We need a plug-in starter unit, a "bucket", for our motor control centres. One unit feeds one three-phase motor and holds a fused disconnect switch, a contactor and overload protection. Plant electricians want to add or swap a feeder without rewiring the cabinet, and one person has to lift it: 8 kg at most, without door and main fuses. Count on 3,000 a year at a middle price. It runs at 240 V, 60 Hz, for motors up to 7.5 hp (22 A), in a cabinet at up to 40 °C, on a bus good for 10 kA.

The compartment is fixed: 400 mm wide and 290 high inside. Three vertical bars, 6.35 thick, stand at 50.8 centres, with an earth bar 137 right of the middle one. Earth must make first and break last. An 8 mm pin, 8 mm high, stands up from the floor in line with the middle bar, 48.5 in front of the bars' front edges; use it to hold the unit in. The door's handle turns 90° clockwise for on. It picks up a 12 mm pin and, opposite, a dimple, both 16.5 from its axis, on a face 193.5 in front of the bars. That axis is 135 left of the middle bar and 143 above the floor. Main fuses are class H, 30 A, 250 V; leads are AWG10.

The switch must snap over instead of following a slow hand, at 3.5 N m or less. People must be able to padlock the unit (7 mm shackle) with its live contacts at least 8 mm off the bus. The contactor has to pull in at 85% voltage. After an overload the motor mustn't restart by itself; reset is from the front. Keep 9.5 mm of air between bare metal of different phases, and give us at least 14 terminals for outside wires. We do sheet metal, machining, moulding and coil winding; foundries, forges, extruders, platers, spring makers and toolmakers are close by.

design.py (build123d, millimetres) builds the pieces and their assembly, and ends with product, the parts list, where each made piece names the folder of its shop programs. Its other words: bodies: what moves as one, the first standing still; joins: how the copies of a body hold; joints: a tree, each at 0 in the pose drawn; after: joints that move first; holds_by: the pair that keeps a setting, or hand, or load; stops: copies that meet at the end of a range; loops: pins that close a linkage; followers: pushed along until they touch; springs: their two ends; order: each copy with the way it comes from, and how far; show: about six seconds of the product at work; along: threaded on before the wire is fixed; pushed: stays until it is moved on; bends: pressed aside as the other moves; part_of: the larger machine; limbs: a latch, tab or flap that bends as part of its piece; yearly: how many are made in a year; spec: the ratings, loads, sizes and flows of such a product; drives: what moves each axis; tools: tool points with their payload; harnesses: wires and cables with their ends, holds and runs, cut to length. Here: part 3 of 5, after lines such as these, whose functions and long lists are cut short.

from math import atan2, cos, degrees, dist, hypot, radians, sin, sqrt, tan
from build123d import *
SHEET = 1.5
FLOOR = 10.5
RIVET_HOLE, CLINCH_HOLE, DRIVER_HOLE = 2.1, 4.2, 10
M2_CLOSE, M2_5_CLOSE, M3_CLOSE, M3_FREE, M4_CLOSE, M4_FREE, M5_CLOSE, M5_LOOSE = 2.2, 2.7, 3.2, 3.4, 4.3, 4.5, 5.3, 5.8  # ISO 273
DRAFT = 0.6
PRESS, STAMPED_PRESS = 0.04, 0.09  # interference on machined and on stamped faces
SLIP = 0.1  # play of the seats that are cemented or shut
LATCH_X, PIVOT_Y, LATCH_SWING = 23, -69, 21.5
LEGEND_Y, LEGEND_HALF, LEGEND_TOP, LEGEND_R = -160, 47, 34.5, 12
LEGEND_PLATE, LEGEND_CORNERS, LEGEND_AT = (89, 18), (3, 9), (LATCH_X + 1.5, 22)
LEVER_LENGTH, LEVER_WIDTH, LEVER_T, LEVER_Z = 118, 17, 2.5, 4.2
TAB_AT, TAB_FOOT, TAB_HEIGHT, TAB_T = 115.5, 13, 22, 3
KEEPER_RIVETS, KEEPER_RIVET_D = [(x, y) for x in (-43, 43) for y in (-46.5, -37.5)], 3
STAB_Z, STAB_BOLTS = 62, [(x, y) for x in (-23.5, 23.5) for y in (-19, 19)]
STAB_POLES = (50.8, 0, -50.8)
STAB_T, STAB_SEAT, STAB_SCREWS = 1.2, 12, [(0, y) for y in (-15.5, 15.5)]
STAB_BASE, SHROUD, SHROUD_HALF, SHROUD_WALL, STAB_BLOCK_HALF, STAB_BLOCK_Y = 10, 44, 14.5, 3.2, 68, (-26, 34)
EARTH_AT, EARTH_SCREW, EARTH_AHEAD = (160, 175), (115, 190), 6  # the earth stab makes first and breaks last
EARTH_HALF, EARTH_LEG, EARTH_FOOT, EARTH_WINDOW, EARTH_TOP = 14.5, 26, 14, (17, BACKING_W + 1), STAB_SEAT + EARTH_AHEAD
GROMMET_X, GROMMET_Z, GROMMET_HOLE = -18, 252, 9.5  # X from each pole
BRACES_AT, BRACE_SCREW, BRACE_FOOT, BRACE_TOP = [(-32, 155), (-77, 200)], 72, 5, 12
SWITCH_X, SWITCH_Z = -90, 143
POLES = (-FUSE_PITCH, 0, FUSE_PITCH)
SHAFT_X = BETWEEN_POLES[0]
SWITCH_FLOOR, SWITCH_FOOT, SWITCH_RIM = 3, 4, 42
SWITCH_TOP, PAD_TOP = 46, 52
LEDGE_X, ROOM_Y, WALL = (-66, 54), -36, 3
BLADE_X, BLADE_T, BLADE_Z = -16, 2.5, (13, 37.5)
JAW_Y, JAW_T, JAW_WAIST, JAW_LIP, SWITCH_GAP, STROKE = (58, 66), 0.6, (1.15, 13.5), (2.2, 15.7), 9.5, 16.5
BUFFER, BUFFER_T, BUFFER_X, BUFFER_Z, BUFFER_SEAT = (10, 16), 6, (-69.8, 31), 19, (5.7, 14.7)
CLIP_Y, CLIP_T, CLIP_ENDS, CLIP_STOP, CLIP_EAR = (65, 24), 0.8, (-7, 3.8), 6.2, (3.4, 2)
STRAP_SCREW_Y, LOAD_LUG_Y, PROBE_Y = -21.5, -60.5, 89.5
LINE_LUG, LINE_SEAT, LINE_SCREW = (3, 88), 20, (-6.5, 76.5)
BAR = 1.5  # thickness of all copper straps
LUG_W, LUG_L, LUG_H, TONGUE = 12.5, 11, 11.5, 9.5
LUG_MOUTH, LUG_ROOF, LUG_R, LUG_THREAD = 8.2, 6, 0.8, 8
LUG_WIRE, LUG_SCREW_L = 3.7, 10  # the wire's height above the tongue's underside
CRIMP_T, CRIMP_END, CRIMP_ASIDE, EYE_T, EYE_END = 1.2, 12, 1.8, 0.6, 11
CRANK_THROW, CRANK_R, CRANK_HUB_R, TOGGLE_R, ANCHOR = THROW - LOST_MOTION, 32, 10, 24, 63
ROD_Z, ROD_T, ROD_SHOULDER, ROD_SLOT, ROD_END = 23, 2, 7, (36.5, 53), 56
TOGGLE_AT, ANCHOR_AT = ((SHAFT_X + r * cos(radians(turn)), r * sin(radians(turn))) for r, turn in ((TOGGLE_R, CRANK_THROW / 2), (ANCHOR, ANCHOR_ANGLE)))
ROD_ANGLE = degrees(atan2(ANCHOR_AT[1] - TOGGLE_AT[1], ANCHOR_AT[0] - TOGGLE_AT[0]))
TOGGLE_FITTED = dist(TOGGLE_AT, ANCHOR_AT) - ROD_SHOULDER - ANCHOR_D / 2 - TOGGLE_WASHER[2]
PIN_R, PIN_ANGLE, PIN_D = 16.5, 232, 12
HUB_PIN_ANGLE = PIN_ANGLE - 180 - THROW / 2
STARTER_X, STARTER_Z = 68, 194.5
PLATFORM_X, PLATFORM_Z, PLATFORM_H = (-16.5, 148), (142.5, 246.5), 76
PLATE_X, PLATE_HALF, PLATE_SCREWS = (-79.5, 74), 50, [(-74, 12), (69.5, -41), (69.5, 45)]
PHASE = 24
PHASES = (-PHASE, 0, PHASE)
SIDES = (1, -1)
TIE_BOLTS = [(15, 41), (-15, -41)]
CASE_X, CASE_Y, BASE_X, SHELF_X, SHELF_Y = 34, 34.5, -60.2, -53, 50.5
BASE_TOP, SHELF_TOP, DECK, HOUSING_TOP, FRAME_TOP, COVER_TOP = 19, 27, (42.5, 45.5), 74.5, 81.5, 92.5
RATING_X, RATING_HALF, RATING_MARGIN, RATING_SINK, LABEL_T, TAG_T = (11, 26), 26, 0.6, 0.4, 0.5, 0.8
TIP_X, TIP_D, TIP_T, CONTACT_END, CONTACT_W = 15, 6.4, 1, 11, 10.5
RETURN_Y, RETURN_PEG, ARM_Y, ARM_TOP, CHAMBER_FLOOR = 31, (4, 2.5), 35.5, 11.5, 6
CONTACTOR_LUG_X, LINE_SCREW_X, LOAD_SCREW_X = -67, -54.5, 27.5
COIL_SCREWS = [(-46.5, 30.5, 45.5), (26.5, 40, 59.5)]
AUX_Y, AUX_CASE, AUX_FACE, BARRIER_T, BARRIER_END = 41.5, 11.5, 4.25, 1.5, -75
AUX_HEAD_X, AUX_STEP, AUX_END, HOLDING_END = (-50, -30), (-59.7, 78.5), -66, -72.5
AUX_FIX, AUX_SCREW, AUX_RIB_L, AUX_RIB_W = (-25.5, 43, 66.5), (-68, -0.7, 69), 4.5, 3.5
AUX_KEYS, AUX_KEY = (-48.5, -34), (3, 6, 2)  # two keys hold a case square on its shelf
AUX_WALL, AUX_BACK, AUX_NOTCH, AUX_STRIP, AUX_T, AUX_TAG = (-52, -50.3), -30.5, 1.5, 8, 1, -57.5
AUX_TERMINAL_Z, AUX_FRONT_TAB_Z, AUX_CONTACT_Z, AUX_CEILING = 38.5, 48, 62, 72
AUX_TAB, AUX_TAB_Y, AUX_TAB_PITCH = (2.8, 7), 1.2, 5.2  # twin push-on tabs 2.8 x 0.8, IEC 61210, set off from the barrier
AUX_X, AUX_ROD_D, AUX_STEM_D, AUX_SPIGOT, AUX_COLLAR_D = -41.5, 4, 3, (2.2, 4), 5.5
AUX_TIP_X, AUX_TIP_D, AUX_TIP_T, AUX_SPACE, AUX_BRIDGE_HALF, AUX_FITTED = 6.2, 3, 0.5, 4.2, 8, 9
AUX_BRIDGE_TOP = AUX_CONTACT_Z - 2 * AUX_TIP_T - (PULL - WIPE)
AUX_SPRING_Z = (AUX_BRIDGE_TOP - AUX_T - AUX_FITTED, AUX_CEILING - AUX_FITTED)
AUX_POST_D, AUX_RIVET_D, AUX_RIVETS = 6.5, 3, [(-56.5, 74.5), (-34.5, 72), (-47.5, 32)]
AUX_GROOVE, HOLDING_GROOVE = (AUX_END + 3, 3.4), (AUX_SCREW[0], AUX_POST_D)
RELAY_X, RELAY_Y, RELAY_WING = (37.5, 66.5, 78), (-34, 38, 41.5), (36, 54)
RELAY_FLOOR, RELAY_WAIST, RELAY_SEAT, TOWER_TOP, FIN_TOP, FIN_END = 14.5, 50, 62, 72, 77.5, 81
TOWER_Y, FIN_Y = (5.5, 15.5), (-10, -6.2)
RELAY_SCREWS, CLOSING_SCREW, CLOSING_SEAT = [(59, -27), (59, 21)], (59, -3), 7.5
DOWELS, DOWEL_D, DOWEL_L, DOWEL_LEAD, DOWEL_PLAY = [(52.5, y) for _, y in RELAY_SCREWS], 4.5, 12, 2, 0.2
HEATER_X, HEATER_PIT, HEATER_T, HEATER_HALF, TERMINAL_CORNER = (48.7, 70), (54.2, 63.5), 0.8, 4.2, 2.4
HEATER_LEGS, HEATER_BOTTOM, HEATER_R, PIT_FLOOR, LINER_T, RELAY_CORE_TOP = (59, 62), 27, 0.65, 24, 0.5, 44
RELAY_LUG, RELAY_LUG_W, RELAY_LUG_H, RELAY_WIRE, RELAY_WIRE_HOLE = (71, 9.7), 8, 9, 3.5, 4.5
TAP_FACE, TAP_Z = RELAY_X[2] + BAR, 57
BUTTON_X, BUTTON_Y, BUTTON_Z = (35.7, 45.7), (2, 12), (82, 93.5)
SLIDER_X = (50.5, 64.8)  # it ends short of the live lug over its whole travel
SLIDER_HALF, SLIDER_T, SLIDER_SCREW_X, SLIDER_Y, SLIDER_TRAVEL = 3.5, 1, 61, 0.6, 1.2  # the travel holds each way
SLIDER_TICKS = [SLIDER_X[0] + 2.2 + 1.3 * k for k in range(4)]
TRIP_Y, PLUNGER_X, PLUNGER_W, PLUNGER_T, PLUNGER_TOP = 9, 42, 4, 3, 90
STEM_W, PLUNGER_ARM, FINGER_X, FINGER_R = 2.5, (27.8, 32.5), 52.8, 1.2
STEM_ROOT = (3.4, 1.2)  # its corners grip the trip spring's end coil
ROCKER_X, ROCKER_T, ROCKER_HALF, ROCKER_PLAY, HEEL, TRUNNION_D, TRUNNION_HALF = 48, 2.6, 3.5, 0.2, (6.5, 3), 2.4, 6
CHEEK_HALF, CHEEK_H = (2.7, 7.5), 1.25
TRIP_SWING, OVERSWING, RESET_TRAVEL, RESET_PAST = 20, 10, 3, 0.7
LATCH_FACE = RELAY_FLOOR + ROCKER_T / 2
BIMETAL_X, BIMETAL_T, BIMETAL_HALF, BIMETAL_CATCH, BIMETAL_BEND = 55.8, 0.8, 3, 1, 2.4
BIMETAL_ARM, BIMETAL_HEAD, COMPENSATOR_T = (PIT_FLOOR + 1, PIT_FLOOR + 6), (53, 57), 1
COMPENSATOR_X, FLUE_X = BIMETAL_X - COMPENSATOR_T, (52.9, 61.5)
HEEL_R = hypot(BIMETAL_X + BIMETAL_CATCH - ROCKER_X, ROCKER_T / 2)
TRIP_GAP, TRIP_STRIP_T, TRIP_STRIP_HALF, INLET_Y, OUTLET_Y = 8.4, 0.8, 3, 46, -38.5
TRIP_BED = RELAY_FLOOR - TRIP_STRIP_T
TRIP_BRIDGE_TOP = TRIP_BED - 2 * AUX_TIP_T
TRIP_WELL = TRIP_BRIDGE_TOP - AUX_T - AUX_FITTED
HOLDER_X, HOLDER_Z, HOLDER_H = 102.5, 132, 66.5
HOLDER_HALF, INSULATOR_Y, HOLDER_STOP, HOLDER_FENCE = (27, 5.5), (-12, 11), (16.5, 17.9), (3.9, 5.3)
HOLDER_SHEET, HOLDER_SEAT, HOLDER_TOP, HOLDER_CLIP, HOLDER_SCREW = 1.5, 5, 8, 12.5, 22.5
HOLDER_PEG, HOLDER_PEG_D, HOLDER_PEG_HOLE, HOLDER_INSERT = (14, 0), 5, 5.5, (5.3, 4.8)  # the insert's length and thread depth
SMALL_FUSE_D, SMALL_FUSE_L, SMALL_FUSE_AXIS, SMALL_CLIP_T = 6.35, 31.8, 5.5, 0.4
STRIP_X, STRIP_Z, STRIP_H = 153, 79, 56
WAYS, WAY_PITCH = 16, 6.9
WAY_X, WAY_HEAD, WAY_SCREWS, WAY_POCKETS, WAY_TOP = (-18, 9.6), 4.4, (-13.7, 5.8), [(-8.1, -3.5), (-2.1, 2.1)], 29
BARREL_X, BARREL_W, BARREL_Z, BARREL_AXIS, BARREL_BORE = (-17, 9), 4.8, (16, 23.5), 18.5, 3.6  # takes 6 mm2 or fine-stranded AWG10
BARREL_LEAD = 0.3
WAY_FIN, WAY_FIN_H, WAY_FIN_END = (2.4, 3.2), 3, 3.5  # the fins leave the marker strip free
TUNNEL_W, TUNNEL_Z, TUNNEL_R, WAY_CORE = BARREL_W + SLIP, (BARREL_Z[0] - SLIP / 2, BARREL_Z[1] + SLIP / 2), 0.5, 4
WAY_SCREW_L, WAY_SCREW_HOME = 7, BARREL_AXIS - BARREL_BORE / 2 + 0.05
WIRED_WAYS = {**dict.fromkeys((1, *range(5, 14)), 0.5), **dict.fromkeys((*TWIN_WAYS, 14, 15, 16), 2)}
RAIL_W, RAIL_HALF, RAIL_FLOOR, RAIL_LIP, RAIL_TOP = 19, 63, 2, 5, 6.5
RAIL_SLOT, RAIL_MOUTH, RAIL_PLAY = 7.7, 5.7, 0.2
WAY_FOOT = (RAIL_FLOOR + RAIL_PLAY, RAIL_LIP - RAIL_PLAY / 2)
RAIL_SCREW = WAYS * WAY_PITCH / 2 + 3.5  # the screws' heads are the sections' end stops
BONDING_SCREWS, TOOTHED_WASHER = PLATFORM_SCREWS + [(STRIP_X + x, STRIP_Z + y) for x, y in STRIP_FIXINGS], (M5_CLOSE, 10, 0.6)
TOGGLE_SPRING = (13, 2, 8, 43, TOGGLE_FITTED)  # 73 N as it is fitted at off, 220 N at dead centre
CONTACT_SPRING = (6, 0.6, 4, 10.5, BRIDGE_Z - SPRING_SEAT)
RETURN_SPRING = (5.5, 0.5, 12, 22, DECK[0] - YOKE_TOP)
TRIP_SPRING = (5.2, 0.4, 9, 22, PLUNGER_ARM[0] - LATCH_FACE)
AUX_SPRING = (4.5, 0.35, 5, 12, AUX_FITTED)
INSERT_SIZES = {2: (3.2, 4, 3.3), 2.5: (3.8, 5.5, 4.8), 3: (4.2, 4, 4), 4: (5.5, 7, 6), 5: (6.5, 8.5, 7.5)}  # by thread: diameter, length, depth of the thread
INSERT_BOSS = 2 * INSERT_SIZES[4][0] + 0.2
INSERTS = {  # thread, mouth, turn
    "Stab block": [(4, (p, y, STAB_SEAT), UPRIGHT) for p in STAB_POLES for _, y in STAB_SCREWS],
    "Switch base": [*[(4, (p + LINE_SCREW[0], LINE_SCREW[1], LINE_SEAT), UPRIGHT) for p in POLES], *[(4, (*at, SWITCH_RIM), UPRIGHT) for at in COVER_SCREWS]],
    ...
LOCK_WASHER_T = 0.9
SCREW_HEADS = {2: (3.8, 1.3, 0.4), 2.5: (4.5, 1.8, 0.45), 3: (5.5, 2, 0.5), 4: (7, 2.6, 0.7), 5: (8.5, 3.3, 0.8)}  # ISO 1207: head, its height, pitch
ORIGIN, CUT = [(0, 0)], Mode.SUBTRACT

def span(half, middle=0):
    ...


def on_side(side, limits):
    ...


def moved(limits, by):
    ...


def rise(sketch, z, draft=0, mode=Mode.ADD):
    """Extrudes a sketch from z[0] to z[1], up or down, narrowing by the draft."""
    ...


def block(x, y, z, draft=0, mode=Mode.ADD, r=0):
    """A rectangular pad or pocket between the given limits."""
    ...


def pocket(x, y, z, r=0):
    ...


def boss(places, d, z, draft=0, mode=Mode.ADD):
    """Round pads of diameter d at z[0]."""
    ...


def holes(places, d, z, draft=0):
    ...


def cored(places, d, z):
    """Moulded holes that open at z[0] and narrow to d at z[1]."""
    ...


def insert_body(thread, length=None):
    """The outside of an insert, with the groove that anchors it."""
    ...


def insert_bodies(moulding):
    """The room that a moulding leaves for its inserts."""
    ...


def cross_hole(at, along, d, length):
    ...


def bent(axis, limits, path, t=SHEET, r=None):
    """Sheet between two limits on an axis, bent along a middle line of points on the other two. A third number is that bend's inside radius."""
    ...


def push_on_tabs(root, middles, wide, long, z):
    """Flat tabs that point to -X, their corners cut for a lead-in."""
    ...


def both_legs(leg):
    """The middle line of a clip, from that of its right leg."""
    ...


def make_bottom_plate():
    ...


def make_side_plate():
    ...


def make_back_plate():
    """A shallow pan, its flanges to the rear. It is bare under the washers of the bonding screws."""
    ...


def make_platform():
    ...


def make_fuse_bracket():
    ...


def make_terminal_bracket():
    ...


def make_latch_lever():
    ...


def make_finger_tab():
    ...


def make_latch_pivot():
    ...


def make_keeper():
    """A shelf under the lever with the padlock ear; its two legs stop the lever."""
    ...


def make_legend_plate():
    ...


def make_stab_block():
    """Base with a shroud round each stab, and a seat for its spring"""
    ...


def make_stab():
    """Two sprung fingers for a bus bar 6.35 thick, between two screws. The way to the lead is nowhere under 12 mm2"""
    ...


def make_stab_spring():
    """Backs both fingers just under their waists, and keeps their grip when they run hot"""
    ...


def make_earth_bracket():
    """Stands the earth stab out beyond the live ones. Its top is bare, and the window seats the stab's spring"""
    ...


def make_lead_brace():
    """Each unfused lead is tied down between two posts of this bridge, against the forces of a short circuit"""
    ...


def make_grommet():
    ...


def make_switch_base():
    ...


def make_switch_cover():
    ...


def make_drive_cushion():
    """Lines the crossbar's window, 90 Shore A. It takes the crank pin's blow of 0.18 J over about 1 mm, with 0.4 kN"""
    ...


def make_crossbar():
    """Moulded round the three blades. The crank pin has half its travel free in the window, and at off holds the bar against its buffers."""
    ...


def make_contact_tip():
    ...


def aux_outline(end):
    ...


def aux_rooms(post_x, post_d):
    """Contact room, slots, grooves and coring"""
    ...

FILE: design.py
def aux_case(end, post):
    with BuildPart() as part:
        rise(aux_outline(end), (AUX_FACE, AUX_FACE - AUX_CASE), DRAFT)
        block((AUX_HEAD_X[0] - AUX_RIB_L, AUX_HEAD_X[0] + 1), (AUX_STEP[1] - 0.5, FRAME_TOP), (AUX_FACE, AUX_FACE - (AUX_CASE + AUX_RIB_W) / 2), DRAFT)
        for x in AUX_KEYS:
            block(span(AUX_KEY[0] / 2, x), span(AUX_KEY[2], SHELF_TOP), (AUX_FACE, AUX_FACE - AUX_KEY[1]), DRAFT)
        add(aux_rooms(*post), mode=CUT)
    return part.part


def mirrored(piece, plane):
    with BuildPart() as part:
        mirror(piece, plane)
    return part.part


def make_aux_case():
    return aux_case(AUX_END, AUX_GROOVE)


def make_holding_case():
    return mirrored(aux_case(HOLDING_END, HOLDING_GROOVE), Plane.XY)


def make_barrier():
    with BuildPart() as part:
        block((BARRIER_END, AUX_HEAD_X[1]), (SHELF_TOP + 1, FRAME_TOP - 0.5), span(BARRIER_T / 2), r=2)
        holes(AUX_RIVETS, AUX_RIVET_D + SLIP, span(BARRIER_T))
    return part.part


def wall_notch(z, side=1):
    """The notch with which a strip sits astride the case's wall."""
    block((AUX_WALL[0] - 0.1, AUX_WALL[1] + 0.2), (side * (AUX_STRIP / 2 - AUX_NOTCH), side * AUX_STRIP), z, mode=CUT)


def aux_tabs(z):
    """The end of a strip, with a tab for each of two wires."""
    block((AUX_TAG, AUX_TAG + 1.5), span((AUX_TAB_PITCH + AUX_TAB[0]) / 2, AUX_TAB_Y), z)
    push_on_tabs(AUX_TAG, span(AUX_TAB_PITCH / 2, AUX_TAB_Y), *AUX_TAB, z)


def make_aux_contact():
    """The first fixed contact; outside the case it steps back to its tabs"""
    low, high, riser = AUX_FRONT_TAB_Z + TAG_T / 2, AUX_CONTACT_Z + TAG_T / 2, AUX_WALL[0] - 2
    with BuildPart() as part:
        bent("y", span(AUX_STRIP / 2), [(AUX_TAG, low), (riser, low), (riser, high), (AUX_X - AUX_SPACE, high)], TAG_T)
        wall_notch(span(TAG_T / 2, high))
        aux_tabs(span(TAG_T / 2, low))
    return part.part


def make_holding_contact():
    z = (AUX_CONTACT_Z, AUX_CONTACT_Z + TAG_T)
    with BuildPart() as part:
        block((HOLDING_END, AUX_X - AUX_SPACE), span(AUX_STRIP / 2), z, r=0.5)
        wall_notch(z, -1)
        holes([AUX_SCREW[:2]], 3, z)
    return part.part


def make_aux_terminal():
    """The second fixed contact; it goes round the bridge and ends in two tabs"""
    z, back, high = (AUX_TERMINAL_Z, AUX_TERMINAL_Z + TAG_T), AUX_BACK - TAG_T / 2, AUX_CONTACT_Z + TAG_T / 2
    with BuildPart() as part:
        bent("y", span(AUX_STRIP / 2), [(AUX_TAG, sum(z) / 2), (back, sum(z) / 2), (back, high), (AUX_X + AUX_SPACE, high)], TAG_T)
        wall_notch(z)
        block(span(AUX_ROD_D / 2 + 0.5, AUX_X), (-AUX_STRIP, AUX_ROD_D / 2 + 0.3), z, mode=CUT, r=2)
        aux_tabs(z)
    return part.part


def make_holding_terminal():
    return mirrored(make_aux_terminal(), Plane.XZ)


def make_aux_post():
    """Brazed to the holding contact's strip, for its terminal screw"""
    z = (AUX_CONTACT_Z + TAG_T, AUX_SCREW[2])
    with BuildPart() as part:
        boss(ORIGIN, AUX_POST_D, z)
        holes(ORIGIN, 4, z)
    return part.part


def make_aux_bridge():
    z = (AUX_BRIDGE_TOP - AUX_T, AUX_BRIDGE_TOP)
    with BuildPart() as part:
        block(span(AUX_BRIDGE_HALF), span(AUX_STRIP / 2 - 0.3), z, r=1)
        holes(ORIGIN, AUX_STEM_D + 0.2, z)
    return part.part


def make_aux_tip():
    with BuildPart() as part:
        boss(ORIGIN, AUX_TIP_D, (0, AUX_TIP_T))
    return part.part


def make_aux_rod():
    """Rides on the carrier's arm; its collar seats the bridge's spring"""
    seat = AUX_SPRING_Z[0]
    with BuildPart() as part:
        boss(ORIGIN, AUX_ROD_D, (ARM_TOP, seat))
        boss(ORIGIN, AUX_COLLAR_D, (seat - 1.5, seat))
        boss(ORIGIN, AUX_STEM_D, (seat, AUX_BRIDGE_TOP))
        boss(ORIGIN, AUX_SPIGOT[0], (AUX_BRIDGE_TOP, AUX_BRIDGE_TOP + AUX_SPIGOT[1] - 0.3))
        chamfer(part.edges().group_by(Axis.Z)[0] + part.edges().group_by(Axis.Z)[-1], 0.3)
    return part.part


def make_aux_cap():
    """Keeps the bridge on the rod, seats the return spring and guides the rod's end"""
    with BuildPart() as part:
        boss(ORIGIN, AUX_COLLAR_D, (AUX_BRIDGE_TOP, AUX_SPRING_Z[1]), DRAFT)
        boss(ORIGIN, AUX_STEM_D, (AUX_CEILING + 2.5, AUX_SPRING_Z[1]), -DRAFT)
        holes(ORIGIN, AUX_SPIGOT[0], (AUX_BRIDGE_TOP, AUX_BRIDGE_TOP + AUX_SPIGOT[1]))
    return part.part


# Overload relay. Each pole's bimetal stands on a sprung rocker. When it bends off, the rocker's fork opens the coil circuit.
# The rocker's heel then bars the bimetal's way back, so that the motor cannot restart by itself.
# The button lays the rocker back, but holds the circuit open itself while it is pressed, so the relay trips free.
# The bimetal hangs on a second one that bends the other way, which takes out four fifths of the cabinet's warmth.
# The heaters suit the largest motor of a Size 1 starter, 7.5 hp at 230 V, which draws 22 A behind 30 A time-delay fuses.
# By estimate, at 40 C the toe moves 1.0 at 22 A. With a catch of 1.0 and 0.3 lost to friction it trips at 25.6 A, and at 132 A in 12 s, before the fuses.
# Each pole is calibrated by its slider, which makes up for 1.2 degrees either way in the compensator's bend.
# The base lies face up to be closed, its strips screwed down over the bridges and the rockers in their seats. The body comes down on two dowels,
# which enter before the springs touch; its plungers hang by their buttons, and the springs by their end coils.

def trunnion_seats(y):
    """Two cheeks with flared slots, deeper than a trunnion. Spring and bimetal both press the rocker into them; the body only roofs them over."""
    wide, long, top = TRUNNION_D + ROCKER_PLAY, TRUNNION_HALF + ROCKER_PLAY, RELAY_FLOOR + CHEEK_H
    for s in SIDES:
        block(span(CHEEK_HALF[0], ROCKER_X), moved(on_side(s, (ROCKER_HALF + ROCKER_PLAY, CHEEK_HALF[1])), y), (RELAY_FLOOR, top))
    cross_hole((ROCKER_X, y, RELAY_FLOOR), (0, 1, 0), wide, 2 * long)
    block(span(wide / 2, ROCKER_X), span(long, y), (RELAY_FLOOR, top), mode=CUT)
    block(span(wide / 2, ROCKER_X), span(long, y), (top - 0.6, top), -25, CUT)


def make_relay_base():
    top, edge = RELAY_FLOOR, TRIP_STRIP_HALF + 0.25
    fork_stop = top - ROCKER_T / 2 / cos(radians(TRIP_SWING)) - (ROCKER_X - PLUNGER_X - edge) * tan(radians(TRIP_SWING))
    heel_stop = top - HEEL[1] * cos(radians(OVERSWING)) - sqrt(HEEL_R ** 2 - HEEL[1] ** 2) * sin(radians(OVERSWING))
    with BuildPart() as part:
        block((RELAY_WING[0], RELAY_X[1]), RELAY_Y[::2], (0, top), DRAFT)
        block(RELAY_WING, span(SHELF_Y), (0, top), DRAFT)
        # Bed of the strips, rooms for bridge, spring and rocker, and coring
        block(span(TRIP_STRIP_HALF + SLIP, PLUNGER_X), span(SHELF_Y), (TRIP_BED, top), mode=CUT)
        for y in (p + TRIP_Y for p in PHASES):
            pocket(span(edge, PLUNGER_X), span(AUX_BRIDGE_HALF + 0.2, y), (top, TRIP_BRIDGE_TOP - AUX_T - RESET_TRAVEL))
            cored([(PLUNGER_X, y)], AUX_SPRING[0] + 0.3, (top, TRIP_WELL))
            for start, stop in ((PLUNGER_X, fork_stop), (FINGER_X, heel_stop)):
                pocket((start, BIMETAL_X + 3), span(ROCKER_HALF + ROCKER_PLAY, y), (top, stop))
            pocket((PLUNGER_X + 6, RELAY_X[1] - 3), span(5.5, y), (0, heel_stop - WALL), r=1.5)
            trunnion_seats(y)
        add(insert_bodies("Relay base"), mode=CUT)
        cored(RELAY_SCREWS, M4_FREE, (top, 0))
        cored([CLOSING_SCREW], M4_FREE, (top, CLOSING_SEAT))
        cored([CLOSING_SCREW], 8, (0, CLOSING_SEAT))
        holes(DOWELS, DOWEL_D + DOWEL_PLAY, (top, 0), DRAFT)
    return part.part


def trip_rooms():
    """The body's hollows that open to the base: a room for rocker and plunger, a flue in which the heater's warm air
    rises past the bimetal, and coring"""
    half = ROCKER_HALF + ROCKER_PLAY
    with BuildPart() as part:
        for y in (p + TRIP_Y for p in PHASES):
            block((PLUNGER_X - 2.9, BIMETAL_X), span(half, y), (RELAY_FLOOR, PLUNGER_ARM[1]), DRAFT)
            block((PLUNGER_X - 2.9, BIMETAL_X + 3), span(half + 0.6, y), (RELAY_FLOOR, RELAY_FLOOR + 5), 8)  # lead-in for the rocker
            block(span(CHEEK_HALF[0] + 0.3, ROCKER_X), span(CHEEK_HALF[1] + 0.3, y), (RELAY_FLOOR, RELAY_FLOOR + CHEEK_H + SLIP))
            block(FLUE_X, (y - half - 1.3, y + half), (RELAY_FLOOR, RELAY_SEAT - 1), DRAFT)
            block((PLUNGER_X - 2.7, ROCKER_X + 1), span(2.7, y - PHASE / 2), (RELAY_FLOOR, RELAY_CORE_TOP), DRAFT, r=1.5)
    return part.part


def make_relay_body():
    reach, tip = SLIDER_TRAVEL + 0.2, RELAY_FLOOR - DOWEL_L
    with BuildPart() as part:
        block(RELAY_X[:2], RELAY_Y[::2], (RELAY_WAIST, RELAY_FLOOR), DRAFT)
        block(RELAY_X[::2], RELAY_Y[:2], (RELAY_WAIST, RELAY_SEAT), DRAFT)
        fillet(part.edges().group_by(Axis.Z)[-1].sort_by(Axis.X)[-1], 2)
        for p in PHASES:
            block((RELAY_X[0], RELAY_LUG[0] - RELAY_LUG_W / 2), (p + TOWER_Y[0], min(p + TOWER_Y[1], RELAY_Y[1])), (RELAY_WAIST, TOWER_TOP), DRAFT)
            block((RELAY_X[0], FIN_END), (p + FIN_Y[0], p + FIN_Y[1]), (RELAY_WAIST, FIN_TOP), DRAFT)
        for p in PHASES:
            pocket(HEATER_PIT, span(TOWER_Y[0], p), (RELAY_SEAT, PIT_FLOOR))
            # The plunger's guide, the bimetal's way in and room for the tap screw's tip
            pocket(span(PLUNGER_W / 2 + 0.55, PLUNGER_X), span(PLUNGER_T / 2 + 0.55, p + TRIP_Y), (TOWER_TOP, PLUNGER_ARM[1]))
            pocket((SLIDER_X[0] - reach, BIMETAL_X + reach), (p + HEATER_HALF, p + TRIP_Y + BIMETAL_HALF + 0.25), (TOWER_TOP, RELAY_SEAT))
            pocket((COMPENSATOR_X - reach, BIMETAL_X + reach - 0.15), (p + HEATER_HALF, p + TRIP_Y + BIMETAL_HALF + 0.15), (RELAY_SEAT, RELAY_SEAT - 1))
            pocket(span(1.5, RELAY_X[2]), span(2, p), (RELAY_SEAT, TAP_Z - 2))
        add(trip_rooms(), mode=CUT)
        boss(DOWELS, DOWEL_D, (RELAY_FLOOR, tip), DRAFT)
        boss(DOWELS, DOWEL_D - 2 * DOWEL_L * tan(radians(DRAFT)), (tip, tip - DOWEL_LEAD), 20)
        add(insert_bodies("Relay body"), mode=CUT)
    return part.part


def make_heater():
    """A hairpin of resistance strip, 6.5 milliohms, that hangs in the pit face to face with the bimetal. A stall takes it to about 570 C"""
    ear, legs = RELAY_SEAT + BAR + HEATER_T / 2, HEATER_LEGS
    with BuildPart() as part:
        bent("y", span(HEATER_HALF), [(HEATER_X[0] - 3.5, ear), (legs[0], ear), (legs[0], HEATER_BOTTOM), (legs[1], HEATER_BOTTOM), (legs[1], ear),
                                      (HEATER_X[1] + HEATER_HALF, ear)], HEATER_T, HEATER_R)
        chamfer(part.edges().filter_by(Axis.Z).group_by(Axis.X)[0], TERMINAL_CORNER)  # it lifts out past the reset button
        holes([(HEATER_X[0], 0)], M4_CLOSE, (RELAY_SEAT, TOWER_TOP))
        holes([(HEATER_X[1], 0)], M5_CLOSE, (RELAY_SEAT, TOWER_TOP))
    return part.part


def make_pit_liner():
    """Shields the pit's wall from one leg of the heater, as the bimetal does from the other"""
    with BuildPart() as part:
        block((PIT_FLOOR - RELAY_SEAT, -0.2), span(HEATER_HALF + 0.7), (0, LINER_T))
    return part.part


def heater_terminal_stamping():
    z, flange = (RELAY_SEAT, RELAY_SEAT + BAR), TAP_FACE - BAR / 2
    with BuildPart() as part:
        bent("y", span(CONTACT_W / 2), [(HEATER_PIT[1] - LINER_T, sum(z) / 2), (flange, sum(z) / 2), (flange, TAP_Z - 4)])
        chamfer(part.edges().filter_by(Axis.Z).group_by(Axis.X)[0], TERMINAL_CORNER)
        block(span(RELAY_LUG_W / 2, RELAY_LUG[0]), (0, RELAY_LUG[1] + RELAY_LUG_W / 2), z, r=0.8)
        holes([(HEATER_X[1], 0)], M5_CLOSE, z)
    return part.part

def make_heater_terminal():
    """Carries the motor lead's lug; the screw in its flange is a tap for a lamp or a meter."""
    with BuildPart() as part:
        add(heater_terminal_stamping())
        cross_hole((TAP_FACE, 0, TAP_Z), (1, 0, 0), 3, 2 * BAR)
    return part.part


def make_relay_lug():
    with BuildPart() as part:
        block(span(RELAY_LUG_W / 2), span(RELAY_LUG_W / 2), (0, RELAY_LUG_H))
        cross_hole((0, 0, RELAY_WIRE), (1, 0, 0), RELAY_WIRE_HOLE, RELAY_LUG_W)
        holes(ORIGIN, 4, (RELAY_WIRE, RELAY_LUG_H))
    return part.part


def make_trip_slider():
    """Shifts the bimetal along the rocker's heel, and so sets the tripping current."""
    z = (TOWER_TOP, TOWER_TOP + SLIDER_T)
    with BuildPart() as part:
        block(SLIDER_X, span(SLIDER_HALF, SLIDER_Y), z, r=0.5)
        block(span(SLIDER_TRAVEL + 1.25, SLIDER_SCREW_X), span(1.4, SLIDER_Y), z, mode=CUT, r=1.25)
        for x in SLIDER_TICKS:
            block(span(0.15, x), (0, 2.5), (z[1] - 0.2, z[1]), mode=CUT)
    return part.part


def make_bimetal():
    """Grade TB20110. Between its head and its toe it bows edgewise into the heater's pit"""
    x, (near, far) = (BIMETAL_X, BIMETAL_X + BIMETAL_T), span(HEATER_HALF, -TRIP_Y)
    with BuildPart() as part:
        block(x, (near, BIMETAL_HALF), (BIMETAL_ARM[0], BIMETAL_HEAD[1]))
        block(x, (far, BIMETAL_HALF), (BIMETAL_ARM[1], BIMETAL_HEAD[0]), mode=CUT)
        block(x, span(BIMETAL_HALF), (LATCH_FACE, BIMETAL_ARM[0]))
    return part.part


def make_compensator():
    """Grade TB20110, laid the other way round, away from the heater"""
    mid, top = COMPENSATOR_X + COMPENSATOR_T / 2, TOWER_TOP - COMPENSATOR_T / 2
    with BuildPart() as part:
        bent("y", span(BIMETAL_HALF), [(mid, BIMETAL_HEAD[0]), (mid, top), (SLIDER_X[0], top)], COMPENSATOR_T)
    return part.part


def make_trip_rocker():
    """A fork astride the plunger, and a heel under the bimetal; the origin is on the trunnions"""
    nose, half, rim = PLUNGER_X - ROCKER_X, ROCKER_T / 2, HEEL_R
    with BuildPart() as part:
        with BuildSketch(Plane.XZ):
            Polygon((nose, half), (nose, -half), (HEEL[0] - 1, -half), (HEEL[0], -HEEL[1]), (rim + 1, -HEEL[1]), (rim + 1, half), align=None)
            Circle(rim, mode=Mode.INTERSECT)  # the cooled bimetal slides on this arc during the reset
            with Locations((nose, 0)):
                Circle(half)
        extrude(amount=ROCKER_HALF, both=True)
        block((nose - ROCKER_T, nose + STEM_W + 0.5), span(PLUNGER_T / 2 + 0.3), span(ROCKER_T), mode=CUT, r=0.6)
        Cylinder(TRUNNION_D / 2, 2 * TRUNNION_HALF, rotation=(90, 0, 0))
    return part.part


def make_trip_plunger():
    """Drawn lying. The stem carries the trip spring and opens the bridge; then the finger lays the rocker back"""
    (low, high), shoulder = PLUNGER_ARM, PLUNGER_X - TRIP_SPRING[0] / 2
    finger, upward = LATCH_FACE + RESET_TRAVEL - RESET_PAST + FINGER_R, (Align.CENTER, Align.MIN)
    with BuildPart() as part:
        with BuildSketch():
            with Locations((PLUNGER_X, low)):
                Rectangle(*STEM_ROOT, align=(Align.CENTER, Align.MAX))
                Rectangle(PLUNGER_W, PLUNGER_TOP - low, align=upward)
                Rectangle(STEM_W, low - LATCH_FACE + ROCKER_T, align=(Align.CENTER, Align.MAX))
            with Locations((shoulder, low)):
                Rectangle(FINGER_X + FINGER_R - shoulder, high - low, align=Align.MIN)
            with Locations((FINGER_X, finger)):
                Rectangle(2 * FINGER_R, low - finger, align=upward)
                Circle(FINGER_R)
        extrude(amount=PLUNGER_T / 2, both=True)
        chamfer(part.edges().group_by(Axis.Y)[0], 0.5)  # finds the rocker's fork
    return part.part


def make_reset_button():
    """Its neck ends the stroke on the relay's tower."""
    neck, socket = TOWER_TOP + RESET_TRAVEL, ((PLUNGER_W + SLIP) / 2, (PLUNGER_T + SLIP) / 2)
    with BuildPart() as part:
        block(BUTTON_X, BUTTON_Y, BUTTON_Z, 1, r=0.8)
        fillet(part.edges().group_by(Axis.Z)[-1], 0.4)
        block(span(socket[0] + 1.4, PLUNGER_X), span(socket[1] + 1.4, TRIP_Y), (BUTTON_Z[0], neck), DRAFT, r=0.8)
        block(span(socket[0], PLUNGER_X), span(socket[1], TRIP_Y), (PLUNGER_TOP, neck), -DRAFT, CUT)
        pocket(span(1.2, PLUNGER_X), span(1, TRIP_Y), (PLUNGER_TOP, PLUNGER_TOP + 0.4))  # room for the plunger's gate mark
    return part.part


def make_trip_bridge():
    with BuildPart() as part:
        block(span(TRIP_STRIP_HALF, PLUNGER_X), span(AUX_BRIDGE_HALF), (TRIP_BRIDGE_TOP - AUX_T, TRIP_BRIDGE_TOP), r=1)
    return part.part


def trip_strip(y, hole_y, hole_d):
    """A fixed contact of the trip circuit"""
    z = (TRIP_BED, RELAY_FLOOR)
    with BuildPart() as part:
        block(span(TRIP_STRIP_HALF, PLUNGER_X), y, z, r=0.5)
        holes([(PLUNGER_X, hole_y)], hole_d, z)
    return part.part


def make_trip_link():
    return trip_strip((TRIP_GAP / 2, PHASE - TRIP_GAP / 2), PHASE / 2, M2_5_CLOSE)


def make_trip_inlet():
    return trip_strip((PHASE + TRIP_Y + TRIP_GAP / 2, INLET_Y + 4), INLET_Y, M3_CLOSE)


def make_trip_outlet():
    return trip_strip((OUTLET_Y - 4, -PHASE + TRIP_Y - TRIP_GAP / 2), OUTLET_Y, M3_CLOSE)


# Control fuse holder

def make_fuse_insulator():
    with BuildPart() as part:
        block(span(HOLDER_HALF[0]), INSULATOR_Y, (0, HOLDER_SHEET), r=0.5)
        holes(ORIGIN, M3_FREE, (0, HOLDER_SHEET))
        holes([HOLDER_PEG], HOLDER_PEG_HOLE, (0, HOLDER_SHEET))
    return part.part


def fuse_insert_bodies():
    return insert_bodies("Fuse block") + [Pos(x, 0, HOLDER_TOP) * insert_body(4, HOLDER_INSERT[0]) for x in span(HOLDER_SCREW)]


def make_fuse_block():
    """Holder 6x32, with a moulded stop at each end of the fuse. Its inserts are blind toward the bracket, and a peg takes their screws' torque."""
    with BuildPart() as part:
        block(*map(span, HOLDER_HALF), (HOLDER_SHEET, HOLDER_TOP), DRAFT, r=2)
        boss([(x, 0) for x in span(HOLDER_SCREW)], INSERT_BOSS, (HOLDER_SHEET, HOLDER_TOP), DRAFT)
        boss([HOLDER_PEG], HOLDER_PEG_D, (HOLDER_SHEET, -SHEET), DRAFT)
        for s in SIDES:
            block(on_side(s, HOLDER_STOP), span(1.2), (HOLDER_TOP, HOLDER_TOP + SMALL_FUSE_AXIS + 0.5), DRAFT)
            block(span(8), on_side(s, HOLDER_FENCE), (HOLDER_TOP, HOLDER_TOP + 4), DRAFT)
        add(fuse_insert_bodies(), mode=CUT)
        cored(ORIGIN, M3_FREE, (HOLDER_TOP, HOLDER_SHEET))
        cored(ORIGIN, 6, (HOLDER_TOP, HOLDER_SEAT))
    return part.part


def make_control_clip():
    """For the 6.35 cap of the control fuse. A screw between its jaws takes the fuse's pull; the tail only carries the current to the terminal."""
    t, screw = SMALL_CLIP_T, HOLDER_SCREW - HOLDER_CLIP
    with BuildPart() as part:
        bent("y", span(3), both_legs([(3.8, t / 2), (2.7, 3), (3.45, SMALL_FUSE_AXIS + 0.2, SMALL_FUSE_D / 2), (2.4, 8.2), (3.7, 9.8)]), t, 2 * t)
        block(span(2.2), (3, screw), (0, t))
        block(span(4), span(4, screw), (0, t), r=3)
        block(span(1.3), (HOLDER_STOP[0] - HOLDER_CLIP - SLIP, HOLDER_STOP[1] - HOLDER_CLIP + SLIP), (0, t), mode=CUT)
        holes([(0, screw)], M4_CLOSE, (0, t))
        holes(ORIGIN, M2_CLOSE, (0, t))
    return part.part


def make_control_fuse():
    with BuildPart() as part:
        boss(ORIGIN, SMALL_FUSE_D - 0.5, span(SMALL_FUSE_L / 2))
        for s in SIDES:
            boss(ORIGIN, SMALL_FUSE_D, (s * SMALL_FUSE_L / 2, s * (SMALL_FUSE_L / 2 - 6.5)))
    return part.part


# Terminal strip

def make_terminal_rail():
    y = span(RAIL_HALF)
    with BuildPart() as part:
        block(span(RAIL_W / 2), y, (0, RAIL_TOP))
        block(span(RAIL_SLOT), y, (RAIL_FLOOR, RAIL_LIP), mode=CUT)
        block(span(RAIL_MOUTH), y, (RAIL_LIP, RAIL_TOP), mode=CUT)
        holes([(0, s * RAIL_SCREW) for s in SIDES], M4_FREE, (0, RAIL_FLOOR))
    return part.part


def tunnel_half(side, length):
    """The barrel's tunnel from its middle toward one mouth, widening by the draft."""
    middle = Plane((sum(WAY_X) / 2, 0, sum(TUNNEL_Z) / 2), x_dir=(0, 1, 0), z_dir=(side, 0, 0))
    with BuildPart() as part:
        for along in (0, length):
            with BuildSketch(middle.offset(along)):
                more = 2 * along * tan(radians(DRAFT))
                RectangleRounded(TUNNEL_W + more, TUNNEL_Z[1] - TUNNEL_Z[0] + more, TUNNEL_R)
        loft(ruled=True)
    return part.part


def rounded_core(x, y, z, r):
    """The drafted steel that forms a pocket, rounded at its corners and its floor."""
    with BuildPart() as part:
        block(x, y, z, DRAFT)
        fillet(part.edges().filter_by(lambda edge: abs(edge.center().Z - z[0]) > SLIP), r)
    return part.part


def make_terminal_section():
    y, seat, (start, end), web = span(WAY_PITCH / 2), RAIL_TOP, WAY_X, 1.5
    with BuildPart() as part:
        block((-end - 2, end), y, (seat, WAY_TOP), DRAFT)
        block((start, -end - SLIP), span(WAY_HEAD), (seat, WAY_TOP), DRAFT)
        block(span(RAIL_MOUTH - RAIL_PLAY), y, (WAY_FOOT[1], seat))  # T-foot
        block(span(RAIL_SLOT - RAIL_PLAY), y, WAY_FOOT)
        for s in SIDES:  # fins between the screws of neighbouring ways, which may be on different phases
            for x in ((start + 0.5, -WAY_FIN_END), (WAY_FIN_END, end - 0.5)):
                block(x, on_side(s, WAY_FIN), (WAY_TOP, WAY_TOP + WAY_FIN_H), DRAFT)
        for x in WAY_POCKETS:
            add(rounded_core(x, span(2.2), (WAY_TOP, BARREL_Z[1] + web), TUNNEL_R), mode=CUT)
        for x in ((start + 1.7, -0.7), (0.7, end - 1.4)):  # coring
            add(rounded_core(x, span(WAY_CORE / 2), (WAY_FOOT[0], BARREL_Z[0] - web), TUNNEL_R), mode=CUT)
        add([tunnel_half(side, (end - start) / 2 + 1) for side in SIDES], mode=CUT)
        for x in WAY_SCREWS:
            add(rounded_core(span(2.5, x), span(2.3), (WAY_TOP, BARREL_AXIS), TUNNEL_R), mode=CUT)
    return part.part


def make_terminal_barrel():
    with BuildPart() as part:
        block(BARREL_X, span(BARREL_W / 2), BARREL_Z)
        fillet(part.edges().filter_by(Axis.X), TUNNEL_R)
        cross_hole((0, 0, BARREL_AXIS), (1, 0, 0), BARREL_BORE, 40)
        chamfer([end.inner_wires()[0].edge() for end in part.faces().filter_by(Plane.YZ)], BARREL_LEAD)
        holes([(x, 0) for x in WAY_SCREWS], 3, (BARREL_AXIS, BARREL_Z[1]))
    return part.part


def make_marker_strip():
    with BuildPart() as part:
        block(span(3.25), span(WAYS * WAY_PITCH / 2), (0, TAG_T))
    return part.part


# Springs and standard parts

def make_spring(outer, wire, coils, free, fitted):
    with BuildPart() as part:
        boss(ORIGIN, outer, (0, fitted))
        holes(ORIGIN, outer - 2 * wire, (0, fitted))
    return part.part


def make_toggle_spring():
    return make_spring(*TOGGLE_SPRING)


def make_contact_spring():
    return make_spring(*CONTACT_SPRING)


def make_return_spring():
    return make_spring(*RETURN_SPRING)


def make_trip_spring():
    return make_spring(*TRIP_SPRING)


def make_aux_spring():
    return make_spring(*AUX_SPRING)


def make_screw(d, length, head=None):
    """Slotted cheese head, ISO 1207."""
    across, high, _ = SCREW_HEADS[d]
    with BuildPart() as part:
        boss(ORIGIN, head or across, (0, high))
        fillet(part.edges().group_by(Axis.Z)[-1], 0.55 * high)
        boss(ORIGIN, d, (-length, 0))
        block(span(across), span(d / 8), (high / 2, high), mode=CUT)
    return part.part


def make_binding_screw(d, length, head=None):
    """Its round point reaches the floor of a wire's hole."""
    with BuildPart() as part:
        add(make_screw(d, length, head))
        fillet(part.edges().group_by(Axis.Z)[0], 0.45 * d)
    return part.part


def make_lug_screw():
    with BuildPart() as part:
        boss(ORIGIN, LUG_THREAD, (0, LUG_SCREW_L))
        chamfer(part.edges().filter_by(GeomType.CIRCLE), 0.5)
        block(span(5), span(0.6), (LUG_SCREW_L - 1.8, LUG_SCREW_L), mode=CUT)
    return part.part


def make_pan_screw(d, length, head, high, point=0):
    with BuildPart() as part:
        boss(ORIGIN, head, (0, high))
        fillet(part.edges().group_by(Axis.Z)[-1], high / 2)
        boss(ORIGIN, d, (point - length, 0))
        if point:
            boss(ORIGIN, d, (point - length, -length), 26)
        for x, y in ((d / 2, d / 10), (d / 10, d / 2)):
            block(span(x), span(y), (high / 2, high), mode=CUT)
    return part.part


def make_hex_screw():
    """ISO 4017, M4 x 6."""
    with BuildPart() as part:
        with BuildSketch():
            RegularPolygon(3.5, 6, major_radius=False)
        extrude(amount=2.8)
        boss(ORIGIN, 4, (-6, 0))
    return part.part


def make_pin(d, length):
    with BuildPart() as part:
        boss(ORIGIN, d, (0, length))
        chamfer(part.edges().filter_by(GeomType.CIRCLE), d / 10)
    return part.part


def make_spring_pin(d, length):
    """ISO 8752, as pressed in."""
    with BuildPart() as part:
        add(make_pin(d + PRESS, length))
        holes(ORIGIN, 0.6 * d, (0, length))
        block((0, d), span(d / 20), (0, length), mode=CUT)
    return part.part


def make_clinch_nut():
    with BuildPart() as part:
        boss(ORIGIN, 6.3, (0, 1.5))
        boss(ORIGIN, CLINCH_HOLE, (-0.9, 0))
        holes(ORIGIN, 3, (-0.9, 1.5))
    return part.part


def make_e_clip():
    with BuildPart() as part:
        add(make_washer(4, 9, 0.7))
        block((0, 5), span(1.65), (0, 0.7), mode=CUT)
    return part.part


def make_washer(bore, outer, t):
    with BuildPart() as part:
        boss(ORIGIN, outer, (0, t))
        holes(ORIGIN, bore, (0, t))
    return part.part


def make_insert(thread):
    with BuildPart() as part:
        add(insert_body(thread))
        holes(ORIGIN, thread, (-INSERT_SIZES[thread][2], 0))
    return part.part


def make_fuse_insert():
    with BuildPart() as part:
        add(insert_body(4, HOLDER_INSERT[0]))
        holes(ORIGIN, 4, (-HOLDER_INSERT[1], 0))
    return part.part


def make_crimp_pin():
    """Bare blade terminal for AWG10, lying on a lug's tongue."""
    with BuildPart() as part:
        block(span(2), (-4.5, LUG_L / 2 + 1), (BAR, BAR + CRIMP_T))
        with BuildSketch(Plane.XZ.offset(-CRIMP_END)):
            with Locations((0, LUG_WIRE)):
                RectangleRounded(4.8, 4.4, 1.8)
            with Locations((0, LUG_WIRE + 2.3)):
                Circle(0.6, mode=CUT)
        extrude(amount=CRIMP_END - LUG_L / 2 - 0.2)
    return part.part


def make_crimp_eye(eye, outer):
    """Bare ring terminal for AWG16."""
    with BuildPart() as part:
        boss(ORIGIN, outer, (0, EYE_T))
        block((-EYE_END, 0), span(1.8), (0, EYE_T))
        with BuildSketch(Plane.YZ.offset(-EYE_END)):
            with Locations((0, 1.6)):
                RectangleRounded(4, 3.2, 1.2)
        extrude(amount=5.5)
        holes(ORIGIN, eye, (0, EYE_T))
    return part.part


def make_nut():
    with BuildPart() as part:
        with BuildSketch():
            RegularPolygon(3.5, 6, major_radius=False)
            Circle(2, mode=CUT)
        extrude(amount=3.2)
    return part.part


def make_rivet(d, grip):
    """Round head, DIN 660, as set."""
    rim, high = 0.875 * d, 0.6 * d
    radius = (rim ** 2 + high ** 2) / (2 * high)
    with BuildPart() as part:
        with Locations(*[(0, 0, z) for z in (high - radius, radius - high - grip)]):
            Sphere(radius, rotation=(90, 0, 0))
        block(span(d), span(d), (-grip, 0), mode=CUT)
        boss(ORIGIN, d, (-grip, 0))
    return part.part


def make_tubular_rivet(d, grip):
    with BuildPart() as part:
        boss(ORIGIN, d, (-grip, 0))
        for z in ((0, 0.5), (-grip, -grip - 0.5)):
            boss(ORIGIN, d + 2.5, z, 40)
        holes(ORIGIN, d - 0.6, (-grip - 1, 1))
    return part.part


# Places

def panel(x, z, h=0):
    """A frame h in front of the back plate: X to the right, Y up, Z toward the door."""
    return Pos(x, -h, z) * Rot(X=90)


def behind(x, z):
    """A frame on the back plate's rear face, Z toward the bus."""
    return panel(x, z, -SHEET) * Rot(Y=180)


FLIP = Rot(Y=180)
PIVOT = Pos(LATCH_X, PIVOT_Y)
LEVER = PIVOT * Rot(Z=-LATCH_SWING) * Pos(Z=LEVER_Z)
STAB_BLOCK = behind(LATCH_X, STAB_Z)
STABS = [STAB_BLOCK * Pos(p, 0, STAB_SEAT) for p in STAB_POLES] + [behind(*EARTH_AT) * Pos(Z=EARTH_TOP)]
BRACES = [behind(*at) for at in BRACES_AT]
GROMMETS = [panel(SWITCH_X + p + GROMMET_X, GROMMET_Z) for p in POLES]
SWITCH = panel(SWITCH_X, SWITCH_Z)
SWITCH_POLES = [SWITCH * Pos(X=p) for p in POLES]
JAWS = [pole * Pos(BLADE_X, sum(JAW_Y) / 2) * seat * Rot(Z=turn)
        for seat in (Pos(Z=SWITCH_FLOOR + BAR), Pos(Z=SWITCH_TOP) * FLIP) for turn in (0, 180) for pole in SWITCH_POLES]
CRANK = SWITCH * Pos(X=SHAFT_X) * Rot(Z=CRANK_THROW / 2)
HUB_PIN = CRANK * Rot(Z=HUB_PIN_ANGLE)
DISC = SWITCH * Pos(X=SHAFT_X) * Rot(Z=PIN_ANGLE - 180)
ROD = SWITCH * Pos(*TOGGLE_AT, ROD_Z) * Rot(Z=ROD_ANGLE)
TOGGLE_SEAT = ROD * Pos(ROD_SHOULDER + TOGGLE_FITTED, 0, ROD_T / 2)
BUFFERS = [SWITCH * Pos(x, BUFFER_SEAT[1], SWITCH_FLOOR) * Rot(X=DRAFT) * Pos(Z=BUFFER_Z - SWITCH_FLOOR) * Rot(X=-90) for x in BUFFER_X]
STARTER = panel(STARTER_X, STARTER_Z, PLATFORM_H + SHEET)
BAYS = [STARTER * Pos(Y=p) for p in PHASES]
TRIPS = [bay * Pos(Y=TRIP_Y) for bay in BAYS]
ROCKERS = [trip * Pos(ROCKER_X, 0, RELAY_FLOOR) for trip in TRIPS]
TAP_SEATS = [bay * Pos(TAP_FACE, 0, TAP_Z) * Rot(Y=90) for bay in BAYS]
AUXES = [STARTER * Pos(Y=s * AUX_Y) for s in SIDES]
AUX_RODS = [aux * Pos(X=AUX_X) for aux in AUXES]
COIL_TERMINALS = [STARTER * Pos(*at) * Rot(Z=turn) for at, turn in zip(COIL_SCREWS, (0, -90))]
LUGS = ([pole * Pos(*LINE_LUG, LINE_SEAT) for pole in SWITCH_POLES]  # each with its Y the way the wire leaves
        + [pole * Pos(0, LOAD_LUG_Y, PAD_TOP) * Rot(Z=180) for pole in SWITCH_POLES]
        + [bay * Pos(CONTACTOR_LUG_X, 0, BASE_TOP) * Rot(Z=90) for bay in BAYS])
LUG_SCREWS = [lug * Pos(Z=BAR + CRIMP_T) * Rot(Z=100) for lug in LUGS]
CRIMP_PINS = LUGS[:3] + [lug * Pos(X=-CRIMP_ASIDE) for lug in LUGS[3:6]] + LUGS[6:]
RELAY_LUGS = [bay * Pos(*RELAY_LUG, RELAY_SEAT + BAR) for bay in BAYS]
FUSE_CLIPS = [pole * Pos(0, y, PAD_TOP + BAR) * Rot(Z=turn) for y, turn in zip(CLIP_Y, (0, 180)) for pole in SWITCH_POLES]
HOLDER = panel(HOLDER_X, HOLDER_Z, HOLDER_H)
FUSE_SEATS = [HOLDER * Pos(x, 0, HOLDER_TOP + SMALL_CLIP_T) for x in span(HOLDER_SCREW)]
CRIMP_EYES = [FUSE_SEATS[0], FUSE_SEATS[1] * Rot(Z=175)]
COIL_EYES = [terminal * Pos(Z=TAG_T) * Rot(Z=turn) for terminal, turn in zip(COIL_TERMINALS, (0, 280))]
TRIP_EYES = [STARTER * Pos(PLUNGER_X, y, RELAY_FLOOR) * Rot(Z=180) for y in (INLET_Y, OUTLET_Y)]
STRIP = panel(STRIP_X, STRIP_Z, STRIP_H)
SECTIONS = [STRIP * Pos(Y=((WAYS - 1) / 2 - k) * WAY_PITCH) * Rot(Z=0 if k % 2 else 180) for k in range(WAYS)]  # from the top down
WAY_SEATS = [section * Pos(x, 0, WAY_SCREW_HOME + WAY_SCREW_L + (WIRED_WAYS.get(k, 0) if k % 2 == end else 0)) * Rot(Z=60)
             for end, x in enumerate(WAY_SCREWS) for k, section in enumerate(SECTIONS, 1)]
CLIP_SEATS = [clip * Pos(Z=CLIP_T) * Rot(Z=100) for clip in FUSE_CLIPS] + [pole * Pos(0, STRAP_SCREW_Y, PAD_TOP + 2 * BAR) * Rot(Z=110) for pole in SWITCH_POLES]
HEATER_SEATS, LOAD_SEATS = ([bay * Pos(x, 0, RELAY_SEAT + BAR + HEATER_T) for bay in BAYS] for x in HEATER_X)
PRESSURE_PLATES = [bay * Pos(LINE_SCREW_X, 0, BASE_TOP + BAR) for bay in BAYS] + [AUXES[1] * Pos(*AUX_SCREW)]
RIVET_SEATS = [aux * Pos(x, -s * (AUX_FACE + BARRIER_T), z) * Rot(X=s * 90) for aux, s in zip(AUXES, SIDES) for x, z in AUX_RIVETS]
AUX_SEATS = [STARTER * Pos(AUX_FIX[0], s * AUX_FIX[1], AUX_FIX[2]) for s in SIDES]
PLATE_SEATS = [STARTER * Pos(*at) for at in PLATE_SCREWS]
TIE_SEATS = [STARTER * Pos(*at, -SHEET) * FLIP for at in TIE_BOLTS]
EARTH_SEAT = behind(*EARTH_SCREW) * Pos(Z=0.8)

if __name__ == "__main__":
    def copies(piece, places):
        return [place * piece for place in places]

    def insert_places(size):
        frames = {"Stab block": STAB_BLOCK, "Switch base": SWITCH, "Switch cover": SWITCH, "Fuse block": HOLDER}
        return [frames.get(name, STARTER) * Pos(*at) * Rot(Y=turn) for name, group in INSERTS.items() for thread, at, turn in group if thread == size]

    short_screw, fixing_screw = make_screw(4, 6), make_screw(4, 8)
    lock_washer, tip, aux_tip = make_washer(M4_CLOSE, 7.6, LOCK_WASHER_T), make_contact_tip(), make_aux_tip()
    assembly = Compound(children=[
        Pos() * make_bottom_plate(),  # Bottom plate-1
        Pos() * make_side_plate(),  # Side plate-1
        panel(0, 0) * make_back_plate(),  # Back plate-1
        panel(0, 0) * make_platform(),  # Platform-1
        HOLDER * make_fuse_bracket(),  # Fuse bracket-1
        panel(STRIP_X, STRIP_Z) * make_terminal_bracket(),  # Terminal bracket-1
        *copies(make_washer(*TOOTHED_WASHER), [behind(*at) for at in BONDING_SCREWS]),  # Toothed washer
        *copies(make_screw(5, 8), [behind(*at) * Pos(Z=TOOTHED_WASHER[2]) for at in BONDING_SCREWS]),  # Sheet screw
        LEVER * make_latch_lever(),  # Latch lever-1
        LEVER * Pos(0, -TAB_AT, LEVER_T) * make_finger_tab(),  # Finger tab-1
        PIVOT * make_latch_pivot(),  # Latch pivot-1
        PIVOT * Pos(Z=LEVER_Z + LEVER_T + 0.1) * make_washer(8.4, 16, 0.5),  # Wave washer-1
        PIVOT * Pos(Z=FLOOR - SHEET - 1.6) * make_washer(8.4, 16, 1.6),  # Pivot washer-1
        PIVOT * make_keeper(),  # Keeper-1
        *copies(make_rivet(KEEPER_RIVET_D, 2 * SHEET), [PIVOT * Pos(*at, FLOOR) for at in KEEPER_RIVETS]),  # Keeper rivet
        panel(*LEGEND_AT, -LEGEND_Y) * make_legend_plate(),  # Legend plate-1

        STAB_BLOCK * make_stab_block(),  # Stab block-1
        behind(*EARTH_AT) * make_earth_bracket(),  # Earth bracket-1
        *copies(make_stab(), STABS),  # Stab
        *copies(make_stab_spring(), STABS),  # Stab spring
        *[stab * Pos(*at, STAB_T) * short_screw for stab in STABS for at in STAB_SCREWS],  # Stab screw
        *copies(make_pan_screw(5, 14, 9.5, 3.7), [STAB_BLOCK * Pos(*at, STAB_BASE) for at in STAB_BOLTS]),  # Block screw
        *copies(make_lead_brace(), BRACES),  # Lead brace
        *[brace * Pos(x, 0, BRACE_FOOT) * short_screw for brace in BRACES for x in span(BRACE_SCREW)],  # Brace screw
        *copies(make_grommet(), GROMMETS),  # Grommet
        behind(*EARTH_SCREW) * make_washer(M4_CLOSE, 9, 0.8),  # Earth washer-1
        EARTH_SEAT * Pos(Z=LOCK_WASHER_T) * fixing_screw,  # Earth screw-1

        SWITCH * make_switch_base(),  # Switch base-1
        SWITCH * make_switch_cover(),  # Switch cover-1
        SWITCH * make_crossbar(),  # Crossbar-1
        SWITCH * make_drive_cushion(),  # Drive cushion-1
